**Kick-off: open timing-belt linear modules**

Machine builders buy single axes from us for handling, labelling and light assembly machines. They fit their own motor, switches and cables, so we sell the axes bare. I want a family of three timing-belt modules:

- standard
- reinforced, for loads that hang out to the side
- fixed-belt, with the drive riding on the carriage

We expect to sell about 1,000 of each a year.

**Targets**

- Payload, lying level: 10 kg standard, 15 kg reinforced, 10 kg fixed-belt. Each carriage must also bear 500 N pressed down on it.
- Speed 1.5 m/s, reached within half the stroke.
- Input torque 4 N m in steady use, 10 N m at peaks.
- Stroke at least 240 mm standard, 230 mm reinforced and 170 mm fixed-belt. No module longer than 600 mm.
- No wider than 90 mm, leaving out the input shaft. No higher than 75 mm, or 140 mm with the drive on the carriage.
- No module above 4 kg.
- On the fixed-belt version the customer's motor, up to 2 kg, travels too.

**What it meets**

- Motor couplings bored 12 mm, with a 4 mm key.
- Machine frames, reached from below with the customers' slot-6 nuts.
- On the two end-driven versions, flat load plates that may be longer than the carriage.

The modules work indoors, in light dust and without coolant. On the end-driven versions a fitter must be able to change the belt with the module still on the machine.

This is a middle-priced product: customers compare prices, but they return a slack or noisy axis. Share pieces between versions where that costs no function.

We have our own sawing, milling, turning, presses and assembly. Regular suppliers do extrusion, castings, mouldings, sheet metal, forgings, grinding, heat treatment and plating. Standard machine elements come from catalogues.

The designer's answer:

**What the belt has to pull**

The hardest start is on the fixed-belt module. It must reach 1.5 m/s in 85 mm, which is 1.5² / (2 × 0.085) = 13.2 m/s². With 10 kg of load, 2 kg of motor and an estimated 1.8 kg of carriage, that takes 183 N. The reinforced module needs about 156 N.

A pulley of 40 teeth at 3 mm pitch moves the carriage 120 mm a turn, so 1.5 m/s is 750 rpm. Its pitch radius is 19.1 mm: 4 N m pulls 209 N and the 10 N m peak pulls 524 N.

Two other pulley sizes lose:

- **30 teeth.** The peak pull rises to 698 N. A belt tight enough to stay taut would then see about 1,320 N, and a 16 mm AT3 belt with steel cords bears 1,000 N.
- **50 teeth.** The two runs move 9.5 mm further apart. The 66 mm module becomes 75.5 mm high, over the limit.

**A tension with little room on either side**

With the carriage at the drive end, the short run is 48.5 mm of 903 mm of free belt, so it takes 95 % of the pull. I set 500 N. The short run then peaks at 995 N, or falls to 5 N when the drive reverses. On the fixed belt the share is 84 %, so 450 N gives 890 N at most.

At 64 N a tooth, sixteen clamped teeth hold 1,024 N and fourteen hold 896 N. A round wall stands 0.9 mm from the belt's back over half of each pulley. That is less than the 1.1 mm tooth height, so a slack belt cannot jump.

**Rods for all, rails only for overhang**

Two ball rails beside the belt would need 20 + 16 + 20 = 56 mm of width. That fits within 90 mm, but it puts two ground rails into every module for a 10 kg load. Instead, two hardened 6 mm rods lie in the upper corners of a 40 mm profile, and grooved rollers run on their outer sides. One row of rollers sits in bushes with 0.6 mm of eccentricity, which take out the play.

Pressed with 500 N, each of four rollers carries 125 N across its groove.

For the reinforced module, six rollers on a 205 mm carriage would still leave 238 mm of stroke at 600 mm overall, but would add only half to the roller count. I keep four rollers and add a size 9 ball rail low on each flank, with two long blocks each. The carriage stays 125 mm long. Rods and rails together over-constrain it, so both rail seats are milled in one setting and shims of 0.3 to 0.7 mm make up the rest.

**Fixing a pulley block to a hollow profile**

Long screws through the block into the profile's ends would run through the bearings and the pulley. So an aluminium angle is dowelled and screwed to the profile first, and the block is screwed to both its legs. Belt pull presses the block against the angle.

Each pulley runs between two 6902 bearings. At the peak they share 995 + 472 = 1,467 N, or 734 N each. The standard block has one blind seat and a screwed lid. The reinforced block has one through bore with circlips and is alike on both sides.

In the 12 mm input, the largest circle left under the keyway is 9.5 mm, so 10 N m gives about 59 MPa in C45 steel.

**Moving the belt's ends instead of a pulley**

A sliding return block would take up the belt, but it would be a second kind of block. Here each belt end is clamped on a toothed plate under an adjuster, which slides into the carriage and is drawn inward by two M4 screws. On the standard carriage 9 mm can be taken up before the two clamps meet. The reinforced one allows 11 mm, where its lock slots end.

**A drive that rides along**

The fixed belt rises through the deck, round the same 40-tooth pulley, between two 32 mm idlers. This belt needs at least 30 mm on its back. It wraps 236°, or 26 teeth.

The far idler carries up to 2 × 890 × sin 59° = 1,526 N. Half of it acts 7 mm from the middle of the pin's seat, which gives 106 MPa in the 8 mm pin. The pins lie half in the deck and half in the box, so the four box screws keep them in place.

One anchor bears on the profile. A single M4 draws the other outward.

**What a thousand of each allows**

- **Profile:** one 6063 extrusion for all three modules. It holds the rods, the belt's return run, the slots and the screw ports. The lips are extruded open and rolled onto the rods.
- **Carriages:** three 6063 channel extrusions, sawn and milled. At 110 to 205 m a year these are short runs.
- **Blocks and drive box:** milled from 6061 flat bar, since the bearing seats need machining in any case.
- **Clamp and anchor plates:** sliced from extrusions that already have the belt's tooth form.
- **End caps:** moulded acetal with walls of 2 to 2.5 mm and 1° of draft. At each end of a carriage the cap over the rods holds an oiled felt that wipes both.
- **Bought:** belt, bearings, track rollers, ball rails, cushioned stop bolts and screws.

No cables are fitted. The profile's side grooves take a switch lead, and the drive box has two threads for a drag-chain bracket.

**Assembly and belt change**

The rods are rolled in first, and then the rails go on. Pulley blocks and carriages are filled at the bench. On the end-driven modules the far block is mounted, the carriage runs on from the near end, and the near block closes the axis. The belt is pushed through; the round walls and a rib in the lower void lead its end. Then come clamps, tension and caps.

For a new belt the caps and the tension screws come off, on the reinforced carriage the lock screws too, and the adjusters slide out. A load plate that covers the caps or the lock screws has to come off first.

**Check against the memo**

- **Payload and 500 N:** to be tested on the rollers.
- **Side overhang:** not shown. The ball-block screws grip only 2.5 mm of thread. The moment that they and the blocks can bear must be worked out before release, and customers asked how far out their loads hang.
- **Speed:** the steady torque covers the acceleration, with 26 N left for friction on the fixed-belt module. To be tested.
- **4 N m:** met, 209 N of pull brings the belt to 500 + 0.95 × 209 = 699 N of its 1,000 N. **10 N m:** not shown. The belt has 5 N to spare each way, and a gauge's error or a warm profile takes more. A wider belt, with pulleys and clamps to match and room for them in the blocks, drive box and profile, must be worked out and then tested.
- **Stroke:** met, 272, 257 and 191 mm; with the longer buffers at least 252, 237 and 171 mm, against 240, 230 and 170 mm.
- **Length:** met, 539 mm, and 493 mm for the fixed-belt module, of 600 mm.
- **Width:** met, 81 of 90 mm. **Height:** met, 66 of 75 and 124 of 140 mm.
- **Mass:** met by estimate, 2.5, 3.4 and 3.3 kg, of 4 kg.
- **Travelling motor:** its 2 kg is in the 183 N above; to be tested.
- **Coupling:** met, 12 mm shaft with a 4 mm keyway. The key comes with the customer's coupling.
- **Slot-6 nuts:** the mouth fits at 6.2 mm; the 10.4 × 4.2 mm behind it must still be compared with the customers' nuts. They enter the floor slots through a gate near one end.
- **Long load plates:** met. Caps lie 0.5 mm and blocks 1 mm below the deck.
- **Belt change on the machine:** to be tested. Everything is reached from above and from the carriage's ends, but the new belt has to be pushed through both blocks.
- **Light dust:** to be tested. The felts protect the rods, but the belt is open.
- **Slack and noise:** to be tested at full speed.
- **Cost:** not costed. That must be done before release, and must settle whether one pulley block can serve both end-driven modules.

The stops are not sized for a crash at full speed, and that I can't accept: if a customer's switch fails, the loaded reinforced carriage brings 16 × 1.5² / 2 = 18 J, which could break an end loose and throw the load. Before any of the three modules is released, the stop bolts must give way to buffers that take this and the motor's push, at most 10 mm longer at each end to keep the fixed-belt stroke, and the caps they strike and the screws that hold the ends must bear it too. None of this is in the model yet: it still has the cushioned stop bolts, and caps and end screws that are not sized for such a crash.

Weak spots I accept:
- A belt does not lock itself, so an upright axis would need a brake on the motor.
- The side rails are drilled to order at 25 mm, because stock ones have 20 mm.
- The reinforced caps pass 2.5 mm above the machine frame, which must be clear there.
- Pulleys are pressed on, so changing one is a workshop job.

design.py (build123d, millimetres) builds the pieces and their assembly, and ends with product, the parts list, where each made piece names the folder of its shop programs. Its other words: bodies: what moves as one, the first standing still; joins: how the copies of a body hold; joints: a tree, each at 0 in the pose drawn; flexible: thin and springy; stops: copies that meet at the end of a range; couples: gears, screws, belts and cables; order: each copy with the way it comes from, and how far; show: about six seconds of the product at work; set: formed after fitting; bends: pressed aside as the other moves; carries: the load of its use; yearly: how many are made in a year; spec: the ratings, loads, sizes and flows of such a product; tools: tool points with their payload; tolerances: datums, sizes and fits that matter, by piece. Part 1 of 2:

FILE: design.py
"""Three open timing-belt linear modules on one 40 mm profile: standard, reinforced and fixed-belt (omega).

In each module x runs along the profile from its near end, y = 0 is its middle and z = 0 its underside.
They are sold as bare axes: motor, switches and cables are the buyer's.
"""
import functools
import math
from collections import defaultdict

from build123d import *


# ---- Threads and screw holes
PITCH = {3: 0.5, 4: 0.7, 5: 0.8}
CLEAR = {3: 3.4, 4: 4.5, 5: 5.5}
CBORE = {3: 6, 4: 7.5}
BUTTON_BORE, BUTTON_SINK = 8, 2.5  # for ISO 7380 M4 heads
CSINK = {3: 6.72}  # ISO 10642 heads
KEY_AF = {3: 2.5, 4: 3, 5: 4}
LEAD_IN = 0.3

# ---- Belt: high-power AT3 with steel cords, 16 wide, on pulleys of 40 teeth, 120 mm a turn
# It bears 1000 N, 64 N on each tooth, and idlers from 30 mm on its back. 4 N m at the input pulls 210 N, the 10 N m peak 524 N.
# The shorter run takes up to 95 % of the pull. Tensioned to 500 N, it stays taut and under 1000 N; the fixed belt: 84 %, 450 N and 890 N.
PEAK_NM = 10
BELT_W, BELT_PITCH, TEETH = 16, 3, 40  # tooth form and count
BELT_BACK, BELT_LAND = 0.6, 0.2  # back and land, from the pitch line
TOOTH_H, TOOTH_TIP, TOOTH_FLANK = 1.1, 1.5, 25
TOOTH_SLOPE = math.tan(math.radians(TOOTH_FLANK))
TOOTH_ROOT = TOOTH_TIP + 2 * TOOTH_H * TOOTH_SLOPE
PITCH_R = TEETH * BELT_PITCH / (2 * math.pi)
AXIS_Z = 32.5
BELT_Z = round(AXIS_Z + PITCH_R, 1)
BELT_TOP = BELT_Z + BELT_BACK
GUARD_R = 20.6  # the wall round each pulley leads the belt's end round and stands too close for a tooth to jump

# ---- Profile
PROFILE_L, LONG_PROFILE_L = 409, 473
PROFILE_W, PROFILE_H, PROFILE_WALL, PROFILE_R = 40, 49.5, 2, 0.4
SLOT_MOUTH, SLOT_LIP, SLOT_W, SLOT_DEEP = 6.2, 1.8, 10.4, 6  # slot 6
SIDE_SLOT_Z, FLOOR_SLOT_Y = 14.5, 9
LINE_Z, LINE_W, LINE_DEEP = 25.5, 2, 1.5  # groove for a switch lead
WAIST_Y, WAIST_Z = 15.5, (28, 32.5, 39, 41)
ROD_D, ROD_Y, ROD_Z, ROD_EDGE = 6, 17, 45, 0.4
ROD_LIP_Y, ROD_MOUTH, LIP_STOCK = 18.2, 6.2, 0.15  # the lips are extruded open to this mouth and rolled onto the rods
CHANNEL_W, CHANNEL_Z, CHANNEL_EDGE = 26, 46, 0.5  # the clamp plates run in it
RETURN_W, RETURN_Z, RETURN_RIB = 24, (8, 20), 2  # void for the return run; its rib leads the belt's end into the next block
VOID_Y, VOID_Z = (9.5, 12), (22, 32, 35)  # upper void
PORTS = [(-13, 28.5), (13, 28.5), (0, 42.5)]  # M4 screw ports
PORT_TAP, PORT_BOSS = 14, 8
DOWEL_D, DOWEL_L, DOWEL_Y, DOWEL_Z, DOWEL_DEEP = 3, 12, 15.5, 22.3, 6.5  # two dowels place each joining plate
NUT_GATE_X, NUT_GATE_L, NUT_GATE_R = 20, 16, 2.5  # slide-in nuts enter the floor slots here

# ---- Pulley blocks: the inner face is x = 0
BLOCK_L, BLOCK_W, BLOCK_H, BLOCK_EDGE = 65, 42, 65, 0.8
AXIS_X = -BLOCK_L / 2
BAND_W, BAND_DEEP = 12, 0.4  # label band along the top
POCKET_W, POCKET_H, FLANGE_WAY = 20.6, 46, 8  # the pulley's way in, with a slot for each flange
MOTOR_SQUARE, MOTOR_TAP = 41, 7  # four M5 for the motor adapter
MOTOR_HOLES = [(AXIS_X + i * MOTOR_SQUARE / 2, AXIS_Z + k * MOTOR_SQUARE / 2) for i in (-1, 1) for k in (-1, 1)]
END_HOLE_Y, END_HOLE_Z, END_HOLE_TAP = 14, 29, 7  # two M5 for a foot or bracket
STOP_Y, STOP_Z, STOP_TAP = 14, 58.5, 7.5
STOP_D, STOP_H, STOP_L = 10, 6, 12
NUT_ENTRY_H, NUT_ENTRY_Y = 9, 15
LEAD_ENTRY_H, LEAD_ENTRY_Z = 6, 26
# An angle plate is let into the block's inner face and underside; two screws through each leg hold the block
JOINER_T, JOINER_W, JOINER_H, JOINER_FOOT, JOINER_CORNER = 6, 38, 63.5, 28, 2.5
JOINER_R, JOINER_PLAY, JOINER_END_PLAY = 3.5, 0.05, 0.2
TOP_SCREW_Y, FOOT_SCREW_X, FOOT_SCREW_Y, BLOCK_TAP = 4.5, -21, 14, 9.6
WINDOW_W, WINDOW_H, WINDOW_R = 19, 5.5, 2
WINDOW_Z = [AXIS_Z + s * (GUARD_R - WINDOW_H / 2) for s in (-1, 1)]

# ---- Shaft bearings 6902, their seats and covers
BEARING_BORE, BEARING_D, BEARING_B, BEARING_RING, SHIELD_D, SHIELD_SUNK = 15, 28, 7, 19.2, 25, 0.3
SEAT_D, RING_GAP = 28.01, 0.2  # H7: the load stands still on the outer rings, so they slide in
BEARING_IN = 10
BEARING_OUT = BEARING_IN + BEARING_B
RELIEF_D, RELIEF_DEEP, SIGHT_D = 24, 1, 19  # through the sight hole, a sleeve backs the inner ring while the shaft is pressed in
CLIP_GROOVE_D, CLIP_GROOVE_W, CLIP_T = 29.4, 1.3, 1.2  # DIN 472, 28 x 1.2
CLIP_B, CLIP_LUG, CLIP_GAP, CLIP_HOLE = 2.9, 4.8, 5.4, 2
LID_D, LID_T, LID_SPIGOT, LID_HOLE, LID_SCREW_R, LID_TAP = 50, 3, 34, 14, 21, 5.8
LID_PLAY, SPIGOT_PLAY, LID_FLOAT = 0.4, 0.04, 0.15  # the float keeps the lid from preloading the bearings
LID_SCREWS = [(LID_SCREW_R, 0), (0, LID_SCREW_R), (-LID_SCREW_R, 0), (0, -LID_SCREW_R)]
PILOT_D, PILOT_DEEP, COVER_PLAY = 42, 1.5, 0.4
COVER_SCREW_R, COVER_TAP = 23, 7

# ---- Shafts and pulleys: z runs along the shaft from the belt's middle toward the input end
JOURNAL_D, JOURNAL_END = 15.005, 17.5  # k5
HUB_SEAT_D, HUB_SEAT_START, HUB_SEAT_TAPER = 16.03, -9.8, 1  # s6: the pulley is pressed on and holds 16 N m without its key
COLLAR_D, COLLAR_T, SHAFT_EDGE = 18, 2, 0.5  # collar
INPUT_D, INPUT_LONG, INPUT_SHORT, INPUT_TAP = 12, 30, 20, 10
KEY_W, KEY_L, KEY_SINK, KEY_AT = 5, 16, 3, -0.6  # DIN 6885
INPUT_KEY_W, INPUT_KEY_L, INPUT_KEY_SINK, INPUT_KEY_END = 4, 12, 2.5, 3  # DIN 6885, underneath
PULLEY_FACE, PULLEY_HUB, PULLEY_BORE, PULLEY_KEYWAY, PULLEY_RECESS = 17.5, 19, 16, 10.3, 20
PULLEY_GROOVE = 1.15  # depth
FLANGE_D, FLANGE_BORE, FLANGE_T, FLANGE_FLARE, FLANGE_BEND = 40, 26, 0.6, 15, 1.8
BOSS_D, BOSS_H, LIP_OVER, LIP_T = 24, 0.4, 0.3, 0.3  # the rim of each spigot is rolled over its flange

# ---- Carriages: x = 0 is the middle
CAR_W, CAR_TOP, DECK_Z, CAR_BOTTOM, CAR_WALL, CAR_EDGE = 80, 66, 53.5, 26, 3, 2.5
TRAY_DEEP, MID_LINE_W = 0.8, 6
FLANK_LINE_Z, FLANK_LINE_W, FLANK_LINE_DEEP, FLANK_BAND_DEEP = 55.5, 2, 1.2, 0.5
CAR_L, CAR_TRAY, CAR_BAND = 110, 30, (CAR_BOTTOM, 37)
DEEP_L, DEEP_TRAY, DEEP_BAND, DEEP_BOTTOM = 125, 26, (36.5, 45.5), 3
LONG_L, LONG_TRAY = 205, 26
AXLE_Y = 27.5
CAR_AXLES, DEEP_AXLES, LONG_AXLES = (-40.5, 40.5), (-46.5, 46.5), (-89, 0, 89)
CAR_AXLE_BORES, AXLE_BORES = (15, 11), (13, 12)  # counterbores of the near and the far row
CAR_MOUNT_X, DEEP_MOUNT_X = 18, 21  # M5 for the load
LONG_MOUNT_X, LONG_MOUNT_Y = (-75, -43, -10), 30  # M4 for the load
FLAG_INSET, FLAG_Y, FLAG_TAP = 5.5, 33, 5  # M3 at the corners for a switch flag
CAR_FLANK_HOLES = [(CAR_AXLES[0], 46), (CAR_AXLES[1], 46), (0, 39), (0, 31)]  # M3
DEEP_FLANK_HOLES, LONG_FLANK_HOLES = [(0, 34)], CAR_FLANK_HOLES[2:]  # M3
CAP_SCREW_Y, CAP_SCREW_Z, CAP_TAP = 27.5, 57, 5.8  # M3

# ---- Track rollers with their axles and bushes
ROLLER_BORE, ROLLER_D, ROLLER_B, ROLLER_RIM, ROLLER_INNER, ROLLER_ROOT = 5, 17, 8, 7, 9, 15
AXLE_D, AXLE_SHOULDER, AXLE_NECK_D, AXLE_NECK, AXLE_THREAD = 4.99, 20, 3, 2, 8  # shoulder screws 5 h8 x 20, M4
AXLE_HEAD_D, AXLE_HEAD_H, AXLE_KEY, AXLE_SOCKET, AXLE_SEAT = 9, 4, 2.5, 2, 61.7
ECCENTRIC = 0.6  # a pin wrench turns the near row's bushes from above, and the axle screws lock them
BUSH_D, BUSH_L, BUSH_PLAY, BUSH_FLANGE, BUSH_FLANGE_T, BUSH_NOTCH, BUSH_NOTCH_R = 8, 6.5, 0.03, 12.5, 1.5, 2, 5.8
BUSH_SEAT = AXLE_SEAT - BUSH_FLANGE_T
SPACER_D, SPACER_BORE, SPACER_NOSE_D, SPACER_NOSE = 11, 5.1, 8, 1
SPACER_L = DECK_Z - ROD_Z - ROLLER_B / 2
NUT_L, NUT_W, NUT_T, NUT_REACH = 16, 14, 6, 8.8  # the carriage's flank keeps these plate nuts from turning

# ---- Belt clamps
CLAMP_TEETH, CLAMP_W, CLAMP_T, CLAMP_TROUGH = 16, 25, 4.5, 16.5  # sixteen teeth bear 1020 N
CLAMP_L, CLAMP_TOP = CLAMP_TEETH * BELT_PITCH, BELT_Z - BELT_LAND
CLAMP_SQUEEZE = 0.1  # of the belt, when the two rims beside it are screwed down on the plate's flats
RIM_H = BELT_BACK + BELT_LAND + TOOTH_H - CLAMP_SQUEEZE
CLAMP_SCREW_X, CLAMP_SCREW_Y, CLAMP_CLEAR, CLAMP_SINK = (9, 33), 10.3, 3.2, 4.2  # x from the belt's cut end; the screws end flush with the plate
CLAMP_SCREWS = [(x, s * CLAMP_SCREW_Y) for x in CLAMP_SCREW_X for s in (-1, 1)]
# The adjusters slide into a T-slot from the carriage's ends, and two screws through their ears draw each one inward.
ADJUSTER_W, ADJUSTER_H, ADJUSTER_PLAY, NECK_W, NECK_L, EAR_L, EAR_R = 28, 7, 0.2, 23.8, 4.5, 7, 2
ADJUSTER_UNDER = BELT_TOP - CLAMP_SQUEEZE
ADJUSTER_TOP = ADJUSTER_UNDER + ADJUSTER_H
TENSION_Y, TENSION_Z, TENSION_TAP = 17.5, ADJUSTER_UNDER + ADJUSTER_H / 2, 15
EAR_WAY_DEEP, EAR_WAY_FOOT = 23, 46
T_SLOT_Y, T_SLOT_LIP_Z = 21, (50.2, 51.8)  # with its adjuster down on these lips, a clamp plate still runs clear of the channel
ADJUSTER_INSET = 2.5  # from the carriage's end; 9 mm of belt can still be taken up
LOCK_SCREW_X, LOCK_SCREW_TAP = 39.5, 5
LOCK_SLOT_X, LOCK_SLOT_RUN, LOCK_SLOT_SEAT = 49, 6, 63.2

# ---- End caps and wipers: drawn in (y, z), with z of the piece pointing away from the carriage
CAP_T, CAP_WALL, CAP_RIB, CAP_PROUD, CAP_EDGE, CAP_R, DRAFT = 7.5, 2.5, 1.6, 0.5, 1.5, 4, 1
CAP_GAP, CAP_BELT_W = 0.7, 19
CAP_SUNK, CAP_TOP_WALL = 0.5, 2  # the caps stay below the deck, so that a long load plate lies flat
CORE_DEEP, CORE_R = CAP_T - CAP_WALL, 0.7  # the caps are cored from behind
CAP_SPLIT, CAP_SEAM = 33, 0.4
CAP_BOSS, CAP_CBORE, CAP_SEAT = 9.2, 6.2, 3
OIL_D, CAP_OIL, CENTRE_OIL = 3.5, [(-14, 57), (14, 57)], [(0, 57.5)]
LOWER_SCREW_Y, LOWER_NOTCH = 33.8, (27.3, 20)
BACKING_T, BACKING_Y, BACKING_Z, BACKING_PLAY = 1, 32, (35.3, 62.1), 0.3  # a plate behind each felt keeps it in its cap
FELT_T, FELT_BITE, FELT_PLAY = CORE_DEEP - BACKING_T, 0.8, 0.15  # the rods squeeze it by a tenth
FELT_INNER = [(0, 54), (13, 54), (13, 50), (18.6, 50), (18.6, 35.7)]
FELT_OUTER = [(25.5, 35.7), (25.5, 50.8), (21.6, 54.7), (21.6, 59.8), (0, 59.8)]  # the rib above it takes the stop bolts

# ---- Side rails: miniature size 9 with long blocks
RAIL_X, RAIL_L, RAIL_FIRST, RAIL_PITCH, RAIL_HOLES = 27, 360, 19, 25, 14  # drilled to order: stock rails of this size have a pitch of 20
RAIL_W, RAIL_H, RAIL_WAIST, RAIL_SINK = 9, 6.5, 7.4, 3.5
RAIL_SCREWS = [RAIL_FIRST + k * RAIL_PITCH for k in range(RAIL_HOLES)]
RUNNER_L, RUNNER_BODY, RUNNER_W, RUNNER_H, RUNNER_GAP, RUNNER_TAP = 39.9, 29.9, 20, 10, 2, 3  # the 3 mm holes take 2.5 of each screw
RUNNER_X, RUNNER_SINK = 28.5, 5
RUNNER_SCREWS = [(i * 8, k * 7.5) for i in (-1, 1) for k in (-1, 1)]
RAIL_SEAT_Y, RAIL_SEAT_W = 19.5, 9.3  # both seats are milled in one setting, and each rail lies on the lower shoulder
RAIL_SHOULDER_Z = SIDE_SLOT_Z - RAIL_W / 2
RUNNER_FACE = RAIL_SEAT_Y + RUNNER_H
PACK_L, PACK_H, PACK_T = 24, 21, 0.5  # slotted shim, picked from 0.3 to 0.7 to suit the rollers' setting
RUNNER_SEAT = RUNNER_FACE + PACK_T
STRIP_W, STRIP_T = 10, 3  # nut strip

# ---- Drive box: x = 0 is the shaft
BOX_L, BOX_H, BOX_X, BOX_BAND, BOX_EDGE = 92, 58, 54, 8, 0.5
BOX_AXIS_Z = CAR_TOP + BOX_H / 2
BOX_PILOT, BOX_MOTOR_TAP = 36, 6
BOX_MOTOR_HOLES = [(COVER_SCREW_R * math.cos(math.radians(a)), COVER_SCREW_R * math.sin(math.radians(a))) for a in (45, 90, 135, 225, 270, 315)]  # M4
BOX_SCREWS = [(i * 36, k * 15.5) for i in (-1, 1) for k in (-1, 1)]
BOX_SINK, BOX_PLUG_TAP = 16, 5
BOX_BAY_L, BOX_BAY_DEEP, BOX_BAY_R = 87, 17.5, 4.5
IDLER_X, IDLER_D, IDLER_W = 25, 32, 18.4
IDLER_BEARING_BORE, IDLER_BEARING_D, IDLER_BEARING_B, IDLER_BEARING_RING = 8, 22, 7, 12.5  # 608, with C3 play for its tight seat
IDLER_SEAT_D, IDLER_STEP_D, PIN_FIT_D = 21.98, 19, 7.99  # N7 for the rings that turn, g6 for those that stand
IDLER_SEAT_BAND = 0.008  # each way: the tight part of N7, so that the warm aluminium still grips
PIN_D, PIN_L, PIN_COLLAR, PIN_SEAT_L, SHIM_D, SHIM_T = 8, 30, 11, 31, 14, 1

# ---- Anchors of the fixed belt
END_T, END_NOTCH_W, END_NOTCH_H, END_SINK, END_EDGE = 10, 7, 5, 4.5, 0.5
FIXED_BELT_TOP = CAR_TOP - IDLER_D / 2
ANCHOR_L, ANCHOR_UNDER = 25, FIXED_BELT_TOP - CLAMP_SQUEEZE
ANCHOR_SCREW_Y, ANCHOR_SEAT, ANCHOR_TAP, ANCHOR_STOP_TAP = 16, 58.4, 11.6, 13.1
ANCHOR_TEETH, ANCHOR_PLATE_T, ANCHOR_SCREW_X, ANCHOR_PLATE_TAP = 14, 3, 16, 6.5  # fourteen teeth bear 896 N
ANCHOR_PLATE_L, ANCHOR_PLATE_TOP = ANCHOR_TEETH * BELT_PITCH, FIXED_BELT_TOP - BELT_BACK - BELT_LAND
NOSE_T = 2.8  # a thin nose of the clamp covers the plate's inner teeth and passes under the cap
# Each plate's lug hangs in a window of the profile. The near one bears on its end, and a screw draws the far one outward
LUG_X, LUG_FOOT, LUG_SCREW_Z = (8, 22), 37, 41
LUG_WINDOW_R, LUG_WINDOW_Z = 3, 36.5
ANCHOR_TRAVEL, TAIL_ROOM = 7, (29.6, 4.2, 7.3)  # the far plate's tail runs into a pocket of the tension plate
TAIL_Z = (FIXED_BELT_TOP + ANCHOR_PLATE_TOP - ANCHOR_PLATE_T) / 2
DAMPER_L, DAMPER_T = 385, 1.5  # rubber strip under the fixed belt

# ---- Where the modules and their carriages stand
STANDARD_AT, REINFORCED_AT, OMEGA_AT = (0, 0, 0), (122, -200, 0), (-114, 227, 0)
STANDARD_CAR_X, REINFORCED_CAR_X, OMEGA_CAR_X = 189.5, 317, 330

PX, NX, PY, NY, PZ, NZ = (1, 0, 0), (-1, 0, 0), (0, 1, 0), (0, -1, 0), (0, 0, 1), (0, 0, -1)
UP, DOWN = (Align.CENTER, Align.CENTER, Align.MIN), (Align.CENTER, Align.CENTER, Align.MAX)
SIDES = (-1, 1)


# ================================================================ Features
def facing(way, point):
    """A place at point whose z points along way."""
    return Plane(point, x_dir=PY if way[0] else PX, z_dir=way).location


def on(way, points):
    """Places on a face that looks along way."""
    return Locations(*[facing(way, p) for p in points])


def hole(d, depth):
    Cylinder(d / 2, depth, align=DOWN, mode=Mode.SUBTRACT)


def lead_in(d, size=LEAD_IN):
    Cone(d / 2 - size, d / 2 + size, 2 * size, align=DOWN, mode=Mode.SUBTRACT)


def drill_depth(m, depth):
    return round(depth + 1.5 * PITCH[m] + 0.15, 1)


def tapped(m, depth):
    hole(m, depth)
    hole(m - PITCH[m], drill_depth(m, depth))


def countersink(m):
    Cone(1, CSINK[m] / 2, CSINK[m] / 2 - 1, align=DOWN, mode=Mode.SUBTRACT)


def recess(length, width, radius, depth):
    """A pocket with round corners; its length lies along the place's x."""
    with BuildSketch(mode=Mode.PRIVATE) as outline:
        if 2 * radius < width:
            RectangleRounded(length, width, radius)
        else:
            SlotOverall(length, width)
    return Solid.extrude(outline.sketch.face(), (0, 0, -depth))


def both_sides(half):
    """A closed outline from its right half."""
    return half + [(-u, v) for u, v in reversed(half) if u]


# ================================================================ Profile and rods
def profile_section(rolled=True):
    y, (foot, low, high, lip), tip = PROFILE_W / 2, WAIST_Z, ROD_LIP_Y + (0 if rolled else LIP_STOCK)
    half = [(y, 0), (y, foot), (WAIST_Y, low), (WAIST_Y, high), (ROD_LIP_Y, lip), (tip, ROD_Z - ROD_MOUTH / 2), (tip, ROD_Z + ROD_MOUTH / 2),
            (ROD_LIP_Y, PROFILE_H - 0.8), (ROD_LIP_Y - 0.8, PROFILE_H), (CHANNEL_W / 2, PROFILE_H), (CHANNEL_W / 2, CHANNEL_Z + CHANNEL_EDGE),
            (CHANNEL_W / 2 - CHANNEL_EDGE, CHANNEL_Z)]
    t_slot = both_sides([(SLOT_MOUTH / 2, -1), (SLOT_MOUTH / 2, SLOT_LIP), (SLOT_W / 2, SLOT_LIP),
                         (SLOT_W / 2, SLOT_DEEP - 0.8), (SLOT_W / 2 - 0.8, SLOT_DEEP)])
    roof = CHANNEL_Z - PROFILE_WALL
    void = both_sides([(VOID_Y[0], VOID_Z[0]), (VOID_Y[0], VOID_Z[1]), (VOID_Y[1], VOID_Z[2]), (VOID_Y[1], roof)])
    with BuildSketch() as upper_void:
        Polygon(*void, align=None)
        with Locations(PORTS[2]):
            Circle(PORT_BOSS / 2, mode=Mode.SUBTRACT)
            Rectangle(PORT_BOSS, PORT_BOSS, align=(Align.CENTER, Align.MIN), mode=Mode.SUBTRACT)
    with BuildSketch() as section:
        Polygon(*both_sides(half), align=None)
        with Locations(*[(s * FLOOR_SLOT_Y, 0) for s in SIDES], *[Location((s * y, SIDE_SLOT_Z), s * 90) for s in SIDES]):
            Polygon(*t_slot, align=None, mode=Mode.SUBTRACT)
        with Locations(*[(s * y, LINE_Z) for s in SIDES]):
            Rectangle(2 * LINE_DEEP, LINE_W, mode=Mode.SUBTRACT)
        fillet([v for v in section.vertices() if v.Y < 1e-3 or abs(v.X) > y - 1e-3], PROFILE_R)
        with Locations((0, sum(RETURN_Z) / 2)):
            RectangleRounded(RETURN_W, RETURN_Z[1] - RETURN_Z[0], 1.5, mode=Mode.SUBTRACT)
        with Locations((0, RETURN_Z[0])):
            Rectangle(RETURN_RIB, AXIS_Z - GUARD_R - RETURN_Z[0], align=(Align.CENTER, Align.MIN))
        add(upper_void.sketch, mode=Mode.SUBTRACT)
        with Locations(*[Location((s * ROD_Y, ROD_Z), -s * 90) for s in SIDES]):
            Circle(ROD_D / 2, mode=Mode.SUBTRACT)
            if not rolled:
                Polygon(*both_sides([(ROD_D / 2, 0), (ROD_MOUTH / 2, tip - ROD_Y), (ROD_MOUTH / 2, ROD_D)]), align=None, mode=Mode.SUBTRACT)
        with Locations(*PORTS):
            Circle((4 - PITCH[4]) / 2, mode=Mode.SUBTRACT)
    return section.sketch


DOWELS = [(s * DOWEL_Y, DOWEL_Z) for s in SIDES]
NUT_GATES = [(NUT_GATE_X, s * FLOOR_SLOT_Y, 0) for s in SIDES]


def profile_ends(length):
    return (0, NX), (length, PX)


def profile(length, ports, dowels, rolled):
    with BuildPart() as part:
        extrude(Plane.YZ * profile_section(rolled), amount=length, dir=PX)
        for x, way in profile_ends(length):
            with on(way, [(x, y, z) for y, z in ports]):
                hole(4, PORT_TAP)
            for y, z in dowels:
                with on(way, [(x, y, z)]):
                    hole(DOWEL_D, DOWEL_DEEP)
        with on(NZ, NUT_GATES):
            add(recess(NUT_GATE_L, SLOT_W, NUT_GATE_R, SLOT_LIP), mode=Mode.SUBTRACT)
    return part.part


def make_profile(rolled=True):
    return profile(PROFILE_L, PORTS, DOWELS, rolled)


def make_rail_profile(rolled=True):
    plain = make_profile(rolled)
    with BuildPart() as part:
        add(plain)
        with Locations(*[(0, s * PROFILE_W / 2, RAIL_SHOULDER_Z) for s in SIDES]):
            Box(PROFILE_L, PROFILE_W - 2 * RAIL_SEAT_Y, RAIL_SEAT_W, align=(Align.MIN, Align.CENTER, Align.MIN), mode=Mode.SUBTRACT)
    return part.part


def make_long_profile(rolled=True):
    plain = profile(LONG_PROFILE_L, PORTS[:2], [], rolled)
    with BuildPart() as part:
        add(plain)
        with BuildSketch(Plane.XY.offset(LUG_WINDOW_Z)):
            with Locations((0, 0), (LONG_PROFILE_L, 0)):
                Rectangle(2 * LUG_X[1], CHANNEL_W - 2 * LUG_WINDOW_R)
                with Locations(*[(0, s * (CHANNEL_W / 2 - LUG_WINDOW_R)) for s in SIDES]):
                    SlotCenterToCenter(2 * LUG_X[1], 2 * LUG_WINDOW_R)
        extrude(amount=CHANNEL_Z + CHANNEL_EDGE - LUG_WINDOW_Z, mode=Mode.SUBTRACT)
    return part.part


def rod(length):
    with BuildPart() as part:
        with BuildSketch(Plane.YZ):
            Circle(ROD_D / 2)
        extrude(amount=length - 1)  # half a millimetre short of each end
        chamfer(part.edges().filter_by(GeomType.CIRCLE), ROD_EDGE)
    return part.part


def make_guide_rod():
    return rod(PROFILE_L)


def make_long_guide_rod():
    return rod(LONG_PROFILE_L)


# ================================================================ Pulley blocks
def bar_section(bottom, top, band, edge):
    """The section of a pulley block or the drive box: chamfered edges and a band along the top."""
    with BuildSketch() as section:
        with Locations((0, bottom)):
            Rectangle(BLOCK_W, top - bottom, align=(Align.CENTER, Align.MIN))
        chamfer(section.vertices(), edge)
        with Locations((0, top)):
            Rectangle(band, 2 * BAND_DEEP, mode=Mode.SUBTRACT)
    return section.sketch


def pulley_room(depth):
    """The round room of a pulley and its straight way in; y lies along the shaft and z points out of the mouth."""
    with BuildPart(mode=Mode.PRIVATE) as room:
        with BuildSketch():
            Rectangle(2 * GUARD_R, POCKET_W - FLANGE_WAY)
            with Locations(*[(0, s * (POCKET_W - FLANGE_WAY) / 2) for s in SIDES]):
                SlotOverall(POCKET_H, FLANGE_WAY)
        extrude(amount=depth)
        Cylinder(GUARD_R, POCKET_W, rotation=(90, 0, 0))
    return room.part


JOINER_SEAT_W = JOINER_W + 2 * JOINER_PLAY
STOPS_AT, TOP_SCREWS = ([(s * y, STOP_Z) for s in SIDES] for y in (STOP_Y, TOP_SCREW_Y))
FOOT_SCREWS = [(FOOT_SCREW_X, s * FOOT_SCREW_Y) for s in SIDES]


@functools.cache
def block_body():
    """What both kinds of pulley block share."""
    room = pulley_room(BLOCK_L / 2)
    with BuildPart() as part:
        extrude(Plane.YZ * bar_section(0, BLOCK_H, BAND_W, BLOCK_EDGE), amount=BLOCK_L, dir=NX)
        with on(PX, [(0, 0, 0)]):
            add(recess(JOINER_SEAT_W, 2 * (JOINER_H + JOINER_END_PLAY), JOINER_R, JOINER_T), mode=Mode.SUBTRACT)
        with on(NZ, [(0, 0, 0)]):
            add(recess(2 * (JOINER_FOOT + JOINER_END_PLAY), JOINER_SEAT_W, JOINER_R, JOINER_T), mode=Mode.SUBTRACT)
        with Locations(Location((AXIS_X, 0, AXIS_Z), (0, 90, 0))):
            add(room, mode=Mode.SUBTRACT)
        with on(PX, [(-JOINER_T, y, z) for y, z in STOPS_AT]):
            tapped(4, STOP_TAP)
        with on(PX, [(-JOINER_T, y, z) for y, z in TOP_SCREWS]):
            tapped(4, BLOCK_TAP)
        with on(NZ, [(x, y, JOINER_T) for x, y in FOOT_SCREWS]):
            tapped(4, BLOCK_TAP)
        with on(NX, [(-BLOCK_L, s * END_HOLE_Y, END_HOLE_Z) for s in SIDES]):
            tapped(5, END_HOLE_TAP)
        for s in SIDES:
            with on((0, s, 0), [(x, s * BLOCK_W / 2, z) for x, z in MOTOR_HOLES]):
                tapped(5, MOTOR_TAP)
            for z, height in ((SIDE_SLOT_Z, NUT_ENTRY_H), (LEAD_ENTRY_Z, LEAD_ENTRY_H)):  # ways into the profile's slot and groove
                with Locations((0, s * BLOCK_W / 2, z)):
                    Box(2 * JOINER_T, BLOCK_W - JOINER_W + 2, height, mode=Mode.SUBTRACT)
    return part.part


def make_standard_block():
    with BuildPart() as part:
        add(block_body())
        with on(NY, [(AXIS_X, -BLOCK_W / 2, AXIS_Z)]):
            hole(LID_D + LID_PLAY, LID_T)
            hole(LID_SPIGOT, BLOCK_W / 2)
            hole(SEAT_D, BLOCK_W / 2 + BEARING_OUT)
            hole(RELIEF_D, BLOCK_W / 2 + BEARING_OUT + RELIEF_DEEP)
            hole(SIGHT_D, BLOCK_W)
        with on(NY, [(AXIS_X, POCKET_W / 2, AXIS_Z)]):
            lead_in(SEAT_D)
        with on(NY, [(AXIS_X, LID_T - BLOCK_W / 2, AXIS_Z)]):
            lead_in(LID_SPIGOT)
            with Locations(*LID_SCREWS):
                tapped(3, LID_TAP)
    return part.part


def bearing_bore(x, z, side, pilot):
    """One mouth of a through bore: pilot recess and circlip groove."""
    way = (0, side, 0)
    with on(way, [(x, side * BLOCK_W / 2, z)]):
        hole(pilot, PILOT_DEEP)
        hole(SEAT_D, BLOCK_W / 2)
    with on(way, [(x, side * (BLOCK_W / 2 - PILOT_DEEP), z)]):
        lead_in(SEAT_D)
    with on(way, [(x, side * (BEARING_OUT + CLIP_GROOVE_W), z)]):
        hole(CLIP_GROOVE_D, CLIP_GROOVE_W)


def cover_screw_holes(x, z, side):
    """Two countersunk screws straddle the rim of the blank cover."""
    with on((0, side, 0), [(x, side * BLOCK_W / 2, z + k * COVER_SCREW_R) for k in SIDES]):
        tapped(3, COVER_TAP)
        countersink(3)


def make_reinforced_block():
    with BuildPart() as part:
        add(block_body())
        for s in SIDES:
            bearing_bore(AXIS_X, AXIS_Z, s, PILOT_D)
            cover_screw_holes(AXIS_X, AXIS_Z, s)
    return part.part


def joiner_section(stock=0):
    """The angle in (x, z); stock lies on its inner faces."""
    t = JOINER_T + stock
    with BuildSketch() as section:
        Polygon((0, 0), (0, JOINER_H), (-t, JOINER_H), (-t, t), (-JOINER_FOOT, t), (-JOINER_FOOT, 0), align=None)
    return section.sketch


def button_hole():
    hole(CLEAR[4], JOINER_T)
    hole(BUTTON_BORE, BUTTON_SINK)


def make_joining_plate():
    with BuildPart() as part:
        extrude(Plane.XZ * joiner_section(), amount=JOINER_W / 2, both=True)
        tips = [*part.edges().filter_by(Axis.X).group_by(Axis.Z)[-1], *part.edges().filter_by(Axis.Z).group_by(Axis.X)[0]]
        chamfer(tips, JOINER_CORNER)
        with on(PX, [(0, 0, z) for z in WINDOW_Z]):
            add(recess(WINDOW_W, WINDOW_H, WINDOW_R, JOINER_T), mode=Mode.SUBTRACT)
        with Locations(*[(-JOINER_T / 2, s * JOINER_W / 2, SIDE_SLOT_Z) for s in SIDES]):
            Box(JOINER_T, JOINER_W - 2 * NUT_ENTRY_Y, NUT_ENTRY_H, mode=Mode.SUBTRACT)
        with on(NX, [(-JOINER_T, y, z) for y, z in PORTS]):
            button_hole()
        with on(PX, [(0, y, z) for y, z in TOP_SCREWS]):
            button_hole()
        with on(NZ, [(x, y, 0) for x, y in FOOT_SCREWS]):
            button_hole()
        with on(PX, [(0, y, z) for y, z in STOPS_AT]):
            hole(CLEAR[4], JOINER_T)
        with on(PX, [(0, y, z) for y, z in DOWELS]):
            hole(DOWEL_D, JOINER_T)
    return part.part


def make_bearing_lid():
    face, under = BLOCK_W / 2, BLOCK_W / 2 - LID_T
    spigot, seat, floor, e = (LID_SPIGOT - SPIGOT_PLAY) / 2, SEAT_D / 2, BEARING_OUT + LID_FLOAT, LEAD_IN
    with BuildPart() as part:
        with BuildSketch(Plane.XZ):
            Polygon((LID_HOLE / 2, face), (LID_D / 2 - e, face), (LID_D / 2, face - e), (LID_D / 2, under), (spigot, under),
                    (spigot, BEARING_IN + 0.5), (spigot - 0.5, BEARING_IN), (seat + e, BEARING_IN), (seat, BEARING_IN + e), (seat, floor),
                    (RELIEF_D / 2, floor), (RELIEF_D / 2, floor + RELIEF_DEEP), (LID_HOLE / 2, floor + RELIEF_DEEP), align=None)
        revolve(axis=Axis.Z)
        with on(PZ, [(x, y, face) for x, y in LID_SCREWS]):
            hole(CLEAR[3], LID_T)
            countersink(3)
    return part.part


def make_blank_cover():
    with BuildPart() as part:
        Cylinder((PILOT_D - COVER_PLAY) / 2, PILOT_DEEP, align=DOWN)
        with Locations(*[(0, k * COVER_SCREW_R) for k in SIDES]):
            countersink(3)
    return part.part


# ================================================================ Shafts and pulleys
def shaft_outline(reach, stock=0):
    """(radius, z) from the blind end to the input end; reach: how far the input stands out of its block; stock: for grinding."""
    r, seat, collar = JOURNAL_D / 2 + stock, HUB_SEAT_D / 2 + stock, COLLAR_D / 2
    e, shoulder = SHAFT_EDGE, BEARING_IN - COLLAR_T
    points = [(r - e - stock, -JOURNAL_END), (r, e + stock - JOURNAL_END), (r, HUB_SEAT_START), (seat, HUB_SEAT_START + HUB_SEAT_TAPER),
              (seat, shoulder), (collar, shoulder), (collar, BEARING_IN), (r, BEARING_IN), (r, JOURNAL_END - e - stock), (r - e - stock, JOURNAL_END)]
    if reach:
        end = BLOCK_W / 2 + reach
        points += [(INPUT_D / 2, JOURNAL_END), (INPUT_D / 2, end - e), (INPUT_D / 2 - e, end)]
    return points


def input_key_at(reach):
    return BLOCK_W / 2 + reach - INPUT_KEY_END - INPUT_KEY_L / 2


def shaft(reach, tap=0):
    points = shaft_outline(reach)
    with BuildPart() as part:
        with BuildSketch(Plane.XZ):
            Polygon((0, points[0][1]), *points, (0, points[-1][1]), align=None)
        revolve(axis=Axis.Z)
        with BuildSketch(Plane.YZ.offset(PULLEY_BORE / 2 - KEY_SINK)):
            with Locations((0, KEY_AT)):
                SlotOverall(KEY_L, KEY_W, rotation=90)
        extrude(amount=KEY_W, mode=Mode.SUBTRACT)
        if reach:
            with BuildSketch(Plane.YZ.offset(INPUT_D / 2 - INPUT_KEY_SINK)):
                with Locations((0, input_key_at(reach))):
                    SlotOverall(INPUT_KEY_L, INPUT_KEY_W, rotation=90)
            extrude(amount=INPUT_KEY_W, mode=Mode.SUBTRACT)
        if tap:
            with Locations((0, 0, points[-1][1])):
                tapped(4, tap)
    return part.part


def make_long_drive_shaft():
    return shaft(INPUT_LONG, INPUT_TAP)


def make_drive_shaft():
    return shaft(INPUT_SHORT)


def make_idler_shaft():
    return shaft(0)


def pulley_section():
    """The toothed bar that pulleys are sliced from."""
    tip, mouth = PITCH_R - BELT_LAND, TOOTH_TIP + 2 * PULLEY_GROOVE * TOOTH_SLOPE
    with BuildSketch() as section:
        Circle(tip - 0.02)
        with PolarLocations(tip, TEETH):
            Polygon((0, -mouth / 2), (0, mouth / 2), (-PULLEY_GROOVE, TOOTH_TIP / 2), (-PULLEY_GROOVE, -TOOTH_TIP / 2), align=None, mode=Mode.SUBTRACT)
    return section.sketch


def pulley(lip_d, lip_t):
    """lip_d, lip_t: of the lip that stands beyond each flange."""
    seat = PULLEY_FACE / 2 + FLANGE_T
    with BuildPart() as part:
        extrude(pulley_section(), amount=PULLEY_FACE / 2, both=True)
        Cylinder(FLANGE_BORE / 2, 2 * seat)
        Cylinder(BOSS_D / 2, 2 * (seat + BOSS_H))
        with Locations(*[(0, 0, s * (seat + lip_t / 2)) for s in SIDES]):
            Cylinder(lip_d / 2, lip_t)
        Cylinder(PULLEY_HUB / 2, BEARING_IN, align=DOWN)
        with Locations((0, 0, BEARING_IN)):
            hole(PULLEY_RECESS, COLLAR_T)
            hole(PULLEY_BORE, POCKET_W)
        with Locations((0, 0, BEARING_IN - COLLAR_T)):
            lead_in(PULLEY_BORE)
        Box(PULLEY_KEYWAY, KEY_W, POCKET_W, align=(Align.MIN, Align.CENTER, Align.CENTER), mode=Mode.SUBTRACT)
    return part.part


def make_pulley():
    return pulley(FLANGE_BORE + 2 * LIP_OVER, LIP_T)


def flange_face(z, start, end):
    """The line of a flange's face at z, between two radii: flat up to the tips of the pulley's teeth, then flared."""
    a = math.radians(FLANGE_FLARE)
    knee = PITCH_R - BELT_LAND - z * math.tan(a / 2)
    with BuildLine(mode=Mode.PRIVATE) as face:
        FilletPolyline((start, z), (knee, z), (end, z + (end - knee) * math.tan(a)), radius=FLANGE_BEND - z)
    return face.line


def make_pulley_flange():
    inner, outer = (flange_face(z, FLANGE_BORE / 2, FLANGE_D / 2) for z in (0, FLANGE_T))
    with BuildPart() as part:
        with BuildSketch(Plane.XZ):
            with BuildLine():
                add([inner, outer])
                for k in (0, -1):
                    Line(*[face.vertices().sort_by(Axis.X)[k] for face in (inner, outer)])
            make_face()
        revolve(axis=Axis.Z)
    return part.part


# ================================================================ Carriages
def carriage_section(tray, band=None, mid_line=True, t_slot=True, runner_face=None):
    """The extruded channel. t_slot: for the belt adjusters. runner_face: the flanks go on down, thickened inward to this y, for the ball blocks."""
    y, inner = CAR_W / 2, CAR_W / 2 - CAR_WALL
    foot = [(inner, CAR_BOTTOM), (y, CAR_BOTTOM)]
    if runner_face:
        foot = [(inner, CAR_BOTTOM), (runner_face + 0.5, CAR_BOTTOM), (runner_face, CAR_BOTTOM - 0.5), (runner_face, DEEP_BOTTOM + 1),
                (runner_face + 1, DEEP_BOTTOM), (y, DEEP_BOTTOM)]
    half = [(inner, DECK_Z), *foot, (y, CAR_TOP - CAR_EDGE), (y - CAR_EDGE, CAR_TOP), (tray / 2, CAR_TOP), (tray / 2, CAR_TOP - TRAY_DEEP)]
    with BuildSketch() as section:
        Polygon(*both_sides(half), align=None)
        fillet([v for v in section.vertices() if abs(v.Y - DECK_Z) < 1e-3], 2)
        if t_slot:
            with Locations((0, DECK_Z)):
                Rectangle(2 * T_SLOT_Y, DECK_Z - T_SLOT_LIP_Z[0], align=(Align.CENTER, Align.MAX))
            mouth, slot = CLAMP_W / 2 + ADJUSTER_PLAY, ADJUSTER_W / 2 + ADJUSTER_PLAY
            Polygon(*both_sides([(mouth, T_SLOT_LIP_Z[0]), (mouth, T_SLOT_LIP_Z[1]), (slot, T_SLOT_LIP_Z[1]), (slot, ADJUSTER_TOP)]), align=None, mode=Mode.SUBTRACT)
        with Locations(*[(s * y, FLANK_LINE_Z) for s in SIDES]):
            Rectangle(2 * FLANK_LINE_DEEP, FLANK_LINE_W, mode=Mode.SUBTRACT)
        if band:
            with Locations(*[(s * y, sum(band) / 2) for s in SIDES]):
                Rectangle(2 * FLANK_BAND_DEEP, band[1] - band[0], mode=Mode.SUBTRACT)
        if mid_line:
            with Locations((0, CAR_TOP - TRAY_DEEP)):
                Rectangle(MID_LINE_W, 2 * BAND_DEEP, mode=Mode.SUBTRACT)
    return section.sketch


def axle_holes(axles, side):
    """The near row is bored off the rollers' places by the bushes' eccentricity."""
    return [(x + ECCENTRIC * (side < 0), side * AXLE_Y) for x in axles]


def corners(x, y):
    return [(i * x, k * y) for i in SIDES for k in SIDES]


AXLE_ROWS = (BUSH_D, BUSH_SEAT), (ROLLER_BORE, AXLE_SEAT)  # reamed hole and counterbore's floor of the near and the far row
EAR_WAY_R = ADJUSTER_H / 2 + ADJUSTER_PLAY
EAR_WAY = (2 * (TENSION_Y + EAR_WAY_R), TENSION_Z + EAR_WAY_R - EAR_WAY_FOOT)
EAR_WAY_Z = EAR_WAY_FOOT + EAR_WAY[1] / 2


def deck_holes(length, axles, bores, flank_holes):
    """Seats of the roller axles and bushes, and threads for the cap screws and in the flank."""
    for side, bore, (d, seat) in zip(SIDES, bores, AXLE_ROWS):
        with on(PZ, [(x, y, CAR_TOP) for x, y in axle_holes(axles, side)]):
            hole(d, CAR_TOP - DECK_Z)
            hole(bore, CAR_TOP - seat)
        with on((side, 0, 0), [(side * length / 2, s * CAP_SCREW_Y, CAP_SCREW_Z) for s in SIDES]):
            tapped(3, CAP_TAP)
    with on(NY, [(x, -CAR_W / 2, z) for x, z in flank_holes]):
        hole(3, CAR_WALL)


def short_deck(length, mount_x):
    """Ways for the belt adjusters' ears, and threads for tension screws, load and switch flag."""
    for side in SIDES:
        with on((side, 0, 0), [(side * length / 2, 0, EAR_WAY_Z)]):
            add(recess(*EAR_WAY, EAR_WAY_R, EAR_WAY_DEEP), mode=Mode.SUBTRACT)
        with on((side, 0, 0), [(side * (length / 2 - EAR_WAY_DEEP), s * TENSION_Y, TENSION_Z) for s in SIDES]):
            tapped(4, TENSION_TAP)
    with on(PZ, [(x, y, CAR_TOP) for x, y in corners(mount_x, AXLE_Y)]):
        hole(5, CAR_TOP - DECK_Z)
    with on(PZ, [(x, y, CAR_TOP) for x, y in corners(length / 2 - FLAG_INSET, FLAG_Y)]):
        tapped(3, FLAG_TAP)


def standard_section():
    return carriage_section(CAR_TRAY, CAR_BAND, mid_line=False)


def make_standard_carriage():
    with BuildPart() as part:
        extrude(Plane.YZ * standard_section(), amount=CAR_L / 2, both=True)
        deck_holes(CAR_L, CAR_AXLES, CAR_AXLE_BORES, CAR_FLANK_HOLES)
        short_deck(CAR_L, CAR_MOUNT_X)
    return part.part


LOCK_SLOTS = corners(LOCK_SLOT_X, CLAMP_SCREW_Y)
RUNNER_HOLES = [(s * RUNNER_X + x, SIDE_SLOT_Z + z) for s in SIDES for x, z in RUNNER_SCREWS]


def make_reinforced_carriage():
    with BuildPart() as part:
        extrude(Plane.YZ * carriage_section(DEEP_TRAY, DEEP_BAND, runner_face=RUNNER_SEAT), amount=DEEP_L / 2, both=True)
        deck_holes(DEEP_L, DEEP_AXLES, AXLE_BORES, DEEP_FLANK_HOLES)
        short_deck(DEEP_L, DEEP_MOUNT_X)
        with on(PZ, [(x, y, CAR_TOP) for x, y in LOCK_SLOTS]):
            for width, floor in ((CBORE[3], LOCK_SLOT_SEAT), (CLEAR[3], ADJUSTER_TOP)):
                add(recess(LOCK_SLOT_RUN + width, width, width / 2, CAR_TOP - floor), mode=Mode.SUBTRACT)
        for s in SIDES:
            with on((0, s, 0), [(x, s * CAR_W / 2, z) for x, z in RUNNER_HOLES]):
                hole(CLEAR[3], CAR_W / 2 - RUNNER_SEAT)
                hole(CBORE[3], RUNNER_SINK)
            with on((s, 0, 0), [(s * DEEP_L / 2, k * LOWER_SCREW_Y, SIDE_SLOT_Z) for k in SIDES]):
                tapped(3, CAP_TAP)
    return part.part


def pin_seats(x):
    """Half-round seats of the idler pins, half in the deck and half in the box."""
    with Locations(*[(x + s * IDLER_X, 0, CAR_TOP) for s in SIDES]):
        Cylinder(PIN_D / 2, PIN_SEAT_L, rotation=(90, 0, 0), mode=Mode.SUBTRACT)
        with Locations(*[(0, k * PIN_SEAT_L / 2) for k in SIDES]):
            Sphere(PIN_D / 2, rotation=(90, 0, 0), mode=Mode.SUBTRACT)


def make_long_carriage():
    with BuildPart() as part:
        extrude(Plane.YZ * carriage_section(LONG_TRAY, t_slot=False), amount=LONG_L / 2, both=True)
        deck_holes(LONG_L, LONG_AXLES, AXLE_BORES, LONG_FLANK_HOLES)
        with on(PZ, [(x, s * LONG_MOUNT_Y, CAR_TOP) for x in LONG_MOUNT_X for s in SIDES] + [(BOX_X + x, y, CAR_TOP) for x, y in BOX_SCREWS]):
            hole(4, CAR_TOP - DECK_Z)
        with on(PZ, [(BOX_X, 0, CAR_TOP)]):  # the belt rises through this window
            add(recess(BOX_BAY_L, POCKET_W, BOX_BAY_R, CAR_TOP - DECK_Z), mode=Mode.SUBTRACT)
        pin_seats(BOX_X)
    return part.part


def bush_outline():
    """(radius, z) from the journal's end up; z = 0 bears on the counterbore's floor."""
    r, e = (BUSH_D - BUSH_PLAY) / 2, LEAD_IN
    return [(r - e, -BUSH_L), (r, e - BUSH_L), (r, 0), (BUSH_FLANGE / 2, 0), (BUSH_FLANGE / 2, BUSH_FLANGE_T)]


def make_eccentric_bush():
    with BuildPart() as part:
        with BuildSketch(Plane.XZ):
            Polygon((0, -BUSH_L), *bush_outline(), (0, BUSH_FLANGE_T), align=None)
        revolve(axis=Axis.Z)
        with Locations((-ECCENTRIC, 0, BUSH_FLANGE_T)):
            hole(ROLLER_BORE, BUSH_FLANGE_T + BUSH_L)
        with BuildSketch():
            with Locations(*[(0, s * (BUSH_NOTCH_R + BUSH_NOTCH / 2)) for s in SIDES]):
                SlotCenterToCenter(BUSH_NOTCH, BUSH_NOTCH, rotation=90)
        extrude(amount=BUSH_FLANGE_T, mode=Mode.SUBTRACT)
    return part.part


SPACER_OUTLINE = [(SPACER_NOSE_D / 2, -SPACER_L), (SPACER_NOSE_D / 2, SPACER_NOSE - SPACER_L), (SPACER_D / 2, SPACER_NOSE - SPACER_L), (SPACER_D / 2, 0)]


def make_roller_spacer():
    with BuildPart() as part:
        with BuildSketch(Plane.XZ):
            Polygon((SPACER_BORE / 2, -SPACER_L), *SPACER_OUTLINE, (SPACER_BORE / 2, 0), align=None)
        revolve(axis=Axis.Z)
    return part.part


def make_axle_nut():
    """Its +y edge faces the carriage's flank."""
    with BuildPart() as part:
        with Locations((0, NUT_REACH - NUT_W / 2)):
            Box(NUT_L, NUT_W, NUT_T, align=DOWN)
        hole(4, NUT_T)
    return part.part


def block_shim_outline():
    """Its two slots open upward, so it slides in with the screws in place."""
    (x, z), r = RUNNER_SCREWS[-1], CLEAR[3] / 2
    with BuildSketch() as outline:
        Rectangle(PACK_L, PACK_H)
        with Locations(*[(s * x, PACK_H - z) for s in SIDES]):
            SlotCenterToCenter(2 * PACK_H, 2 * r, rotation=90, mode=Mode.SUBTRACT)
        fillet([v for v in outline.vertices() if abs(v.Y) > PACK_H / 2 - 1e-3], 0.8)
    return outline.sketch


def make_block_shim():
    with BuildPart() as part:
        extrude(block_shim_outline(), amount=PACK_T, dir=PZ)
    return part.part


# ================================================================ Belt clamps
ALONG_X = (Align.MIN, Align.CENTER, Align.MAX)


def toothed_section(teeth, thickness, lug=False):
    """The belt's tooth form along a plate, in (x, z); x = 0 is the belt's cut end, and its lands lie on z = 0."""
    with BuildSketch() as section:
        Rectangle(teeth * BELT_PITCH, thickness, align=(Align.MIN, Align.MAX))
        if lug:
            with Locations((LUG_X[0], 0)):
                Rectangle(LUG_X[1] - LUG_X[0], ANCHOR_PLATE_TOP - LUG_FOOT, align=(Align.MIN, Align.MAX))
        with Locations(*[((k + 0.5) * BELT_PITCH, 0) for k in range(teeth)]):
            Polygon(*both_sides([(TOOTH_TIP / 2, -TOOTH_H), (TOOTH_ROOT / 2, 0)]), align=None, mode=Mode.SUBTRACT)
    return section.sketch


def toothed_plate(section, length):
    """Beside the belt the teeth are taken off, which leaves two flats for the rims."""
    with BuildPart(mode=Mode.PRIVATE) as part:
        extrude(Plane.XZ * section, amount=CLAMP_W / 2, both=True)
        with Locations(*[(0, s * (CLAMP_TROUGH + CLAMP_W) / 2) for s in SIDES]):
            Box(length, CLAMP_W, TOOTH_H, align=ALONG_X, mode=Mode.SUBTRACT)
    return part.part

def rims(under):
    """The two ribs under an adjuster or anchor clamp that lie beside the belt."""
    with BuildSketch(mode=Mode.PRIVATE) as pair:
        with Locations(*[(s * (CLAMP_TROUGH + CLAMP_W) / 4, under) for s in SIDES]):
            Rectangle((CLAMP_W - CLAMP_TROUGH) / 2, RIM_H, align=(Align.CENTER, Align.MAX))
    return pair.sketch


def make_clamp_plate():
    blank = toothed_plate(toothed_section(CLAMP_TEETH, CLAMP_T), CLAMP_L)
    with BuildPart() as part:
        add(blank)
        with Locations(*CLAMP_SCREWS):
            hole(3, CLAMP_T)
    return part.part


ANCHOR_SCREWS = [(ANCHOR_SCREW_X, s * CLAMP_SCREW_Y) for s in SIDES]
LUG_SCREW = (LUG_X[0], 0, LUG_SCREW_Z - ANCHOR_PLATE_TOP)


def anchor_plate_section():
    return toothed_section(ANCHOR_TEETH, ANCHOR_PLATE_T, lug=True)


def make_anchor_plate():
    blank = toothed_plate(anchor_plate_section(), ANCHOR_PLATE_L)
    with BuildPart() as part:
        add(blank)
        with on(PZ, [(x, y, -TOOTH_H) for x, y in ANCHOR_SCREWS]):
            tapped(3, ANCHOR_PLATE_TAP)
        with on(NX, [LUG_SCREW]):
            hole(4, LUG_X[1] - LUG_X[0])
    return part.part


EAR_X = (CLAMP_L - NECK_L - EAR_L, CLAMP_L - NECK_L)


def adjuster_section():
    pair = rims(ADJUSTER_UNDER)
    with BuildSketch() as section:
        with Locations((0, TENSION_Z)):
            SlotCenterToCenter(2 * TENSION_Y, ADJUSTER_H)
        add(pair)
    return section.sketch


def make_belt_adjuster():
    """x = 0 is the belt's cut end; the ears lie toward the cap."""
    with BuildPart() as part:
        extrude(Plane.YZ * adjuster_section(), amount=CLAMP_L, dir=PX)
        for x, width in ((EAR_X[0] - CLAMP_L / 2, ADJUSTER_W), (EAR_X[1] + CLAMP_L / 2, NECK_W)):
            with on(PZ, [(x, s * (width + ADJUSTER_W) / 2, ADJUSTER_TOP) for s in SIDES]):
                add(recess(CLAMP_L, ADJUSTER_W, EAR_R, ADJUSTER_H + RIM_H), mode=Mode.SUBTRACT)
        with on(PZ, [(x, y, ADJUSTER_TOP) for x, y in CLAMP_SCREWS]):
            hole(CLAMP_CLEAR, ADJUSTER_H + RIM_H)
            hole(CBORE[3], CLAMP_SINK)
        with on(PZ, [(LOCK_SCREW_X, s * CLAMP_SCREW_Y, ADJUSTER_TOP) for s in SIDES]):
            tapped(3, LOCK_SCREW_TAP)
        with on(PX, [(CLAMP_L, s * TENSION_Y, TENSION_Z) for s in SIDES]):
            hole(CLEAR[4], CLAMP_L)
    return part.part


def anchor_section():
    pair = rims(ANCHOR_UNDER)
    with BuildSketch() as section:
        with Locations((0, PROFILE_H)):
            Rectangle(BLOCK_W, BLOCK_H - PROFILE_H, align=(Align.CENTER, Align.MIN))
            chamfer(section.vertices(), END_EDGE)
            Rectangle(CLAMP_TROUGH, ANCHOR_UNDER - PROFILE_H, align=(Align.CENTER, Align.MIN), mode=Mode.SUBTRACT)
        add(pair)
    return section.sketch


ANCHOR_SLOTS = [(x - ANCHOR_TRAVEL / 2, y, BLOCK_H) for x, y in ANCHOR_SCREWS]
ANCHOR_STOPS = [(s * ANCHOR_SCREW_Y, STOP_Z) for s in SIDES]


def make_anchor_clamp():
    """x = 0 lies on the end plate."""
    with BuildPart() as part:
        extrude(Plane.YZ * anchor_section(), amount=ANCHOR_L, dir=PX)
        with Locations((0, 0, ANCHOR_UNDER + NOSE_T)):
            Box(ANCHOR_PLATE_L, BELT_W, NOSE_T, align=ALONG_X)
        with on(PZ, ANCHOR_SLOTS):
            for width, floor in ((CBORE[3], ANCHOR_SEAT), (CLAMP_CLEAR, ANCHOR_UNDER - RIM_H)):
                add(recess(ANCHOR_TRAVEL + width, width, width / 2, BLOCK_H - floor), mode=Mode.SUBTRACT)
        for x, way, depth in ((0, NX, ANCHOR_TAP), (ANCHOR_L, PX, ANCHOR_STOP_TAP)):
            with on(way, [(x, y, z) for y, z in ANCHOR_STOPS]):
                tapped(4, depth)
    return part.part


END_SCREWS = PORTS[:2] + ANCHOR_STOPS
TENSION_PLATE_SCREWS = END_SCREWS + [(0, LUG_SCREW_Z)]


def end_plate(screws):
    with BuildPart() as part:
        with BuildSketch(Plane.YZ) as outline:
            Rectangle(BLOCK_W, BLOCK_H, align=(Align.CENTER, Align.MIN))
            chamfer(outline.vertices(), END_EDGE)
            with Locations(*[(s * FLOOR_SLOT_Y, 0) for s in SIDES]):  # ways into the floor slots
                SlotOverall(2 * END_NOTCH_H, END_NOTCH_W, rotation=90, mode=Mode.SUBTRACT)
        extrude(amount=-END_T)
        with on(NX, [(-END_T, y, z) for y, z in screws]):
            hole(CLEAR[4], END_T)
            hole(CBORE[4], END_SINK)
    return part.part


def make_end_plate():
    return end_plate(END_SCREWS)


def make_tension_plate():
    plate, (length, height, depth) = end_plate(TENSION_PLATE_SCREWS), TAIL_ROOM
    with BuildPart() as part:
        add(plate)
        with on(PX, [(0, 0, TAIL_Z)]):
            add(recess(length, height, height / 2, depth), mode=Mode.SUBTRACT)
    return part.part


def make_nut_strip():
    with BuildPart() as part:
        Box(RAIL_L, STRIP_W, STRIP_T, align=ALONG_X)
        with Locations(*[(x, 0) for x in RAIL_SCREWS]):
            hole(3, STRIP_T)
    return part.part


# ================================================================ Drive box
def make_drive_box():
    room = pulley_room(BOX_H / 2)
    with BuildPart() as part:
        extrude(Plane.YZ * bar_section(CAR_TOP, CAR_TOP + BOX_H, BOX_BAND, BOX_EDGE), amount=BOX_L / 2, both=True)
        with on(NZ, [(0, 0, CAR_TOP)]):
            add(recess(BOX_BAY_L, POCKET_W, BOX_BAY_R, BOX_BAY_DEEP), mode=Mode.SUBTRACT)
        with on(NZ, [(0, 0, BOX_AXIS_Z)]):
            add(room, mode=Mode.SUBTRACT)
        pin_seats(0)
        bearing_bore(0, BOX_AXIS_Z, -1, BOX_PILOT)
        with on(NY, [(x, -BLOCK_W / 2, BOX_AXIS_Z + z) for x, z in BOX_MOTOR_HOLES]):
            tapped(4, BOX_MOTOR_TAP)
        bearing_bore(0, BOX_AXIS_Z, 1, PILOT_D)
        cover_screw_holes(0, BOX_AXIS_Z, 1)
        with on(PZ, [(x, y, CAR_TOP + BOX_H) for x, y in BOX_SCREWS]):
            hole(CLEAR[4], BOX_H)
            hole(CBORE[4], BOX_SINK)
        with on(NX, [(-BOX_L / 2, s * END_HOLE_Y, BOX_AXIS_Z) for s in SIDES]):  # for a drag chain bracket; plugged as sold
            tapped(4, BOX_PLUG_TAP)
    return part.part


IDLER_SHOULDER = IDLER_W / 2 - IDLER_BEARING_B


def make_idler_roller():
    with BuildPart() as part:
        Cylinder(IDLER_D / 2, IDLER_W)
        chamfer(part.edges().filter_by(GeomType.CIRCLE), LEAD_IN)
        for s in SIDES:
            with on((0, 0, s), [(0, 0, s * IDLER_W / 2)]):
                hole(IDLER_STEP_D, IDLER_W)
                hole(IDLER_SEAT_D, IDLER_BEARING_B)
                lead_in(IDLER_SEAT_D)
    return part.part


def make_idler_pin():
    with BuildPart() as part:
        Cylinder(PIN_FIT_D / 2, PIN_L)
        chamfer(part.edges().filter_by(GeomType.CIRCLE), SHAFT_EDGE)
        Cylinder(PIN_COLLAR / 2, 2 * IDLER_SHOULDER)
    return part.part


# ================================================================ End caps and wipers
CAP_Y, CAP_TOP = CAR_W / 2 + CAP_PROUD, CAR_TOP - CAP_SUNK
CAP_IN = PROFILE_W / 2 + CAP_GAP
CAP_SCREWS = [(s * CAP_SCREW_Y, CAP_SCREW_Z) for s in SIDES]
SHORT_CAP_FOOT, DEEP_CAP_FOOT = CAR_BOTTOM - CAP_PROUD, DEEP_BOTTOM - CAP_PROUD


def cap_skin(foot, keep):
    """The drafted, chamfered slab of a cap that reaches down to foot, trimmed to the outline keep."""
    with BuildPart() as part:
        with BuildSketch():
            with Locations((0, (foot + CAP_TOP) / 2)):
                RectangleRounded(2 * CAP_Y, CAP_TOP - foot, CAP_R)
        extrude(amount=CAP_T, taper=DRAFT)
        chamfer(part.faces().sort_by(Axis.Z)[-1].edges(), CAP_EDGE)
        with BuildSketch():
            Polygon(*keep, align=None)
        extrude(amount=CAP_T + 1, taper=DRAFT, mode=Mode.INTERSECT)
    return part.part


def arch(bottom, side, top):
    """An arch over profile and belt, open downward."""
    roof = PROFILE_H + CAP_GAP
    return both_sides([(CAP_BELT_W / 2, DECK_Z), (CAP_BELT_W / 2, roof), (CAP_IN - 2, roof), (CAP_IN, roof - 2), (CAP_IN, bottom), (side, bottom), (side, top)])
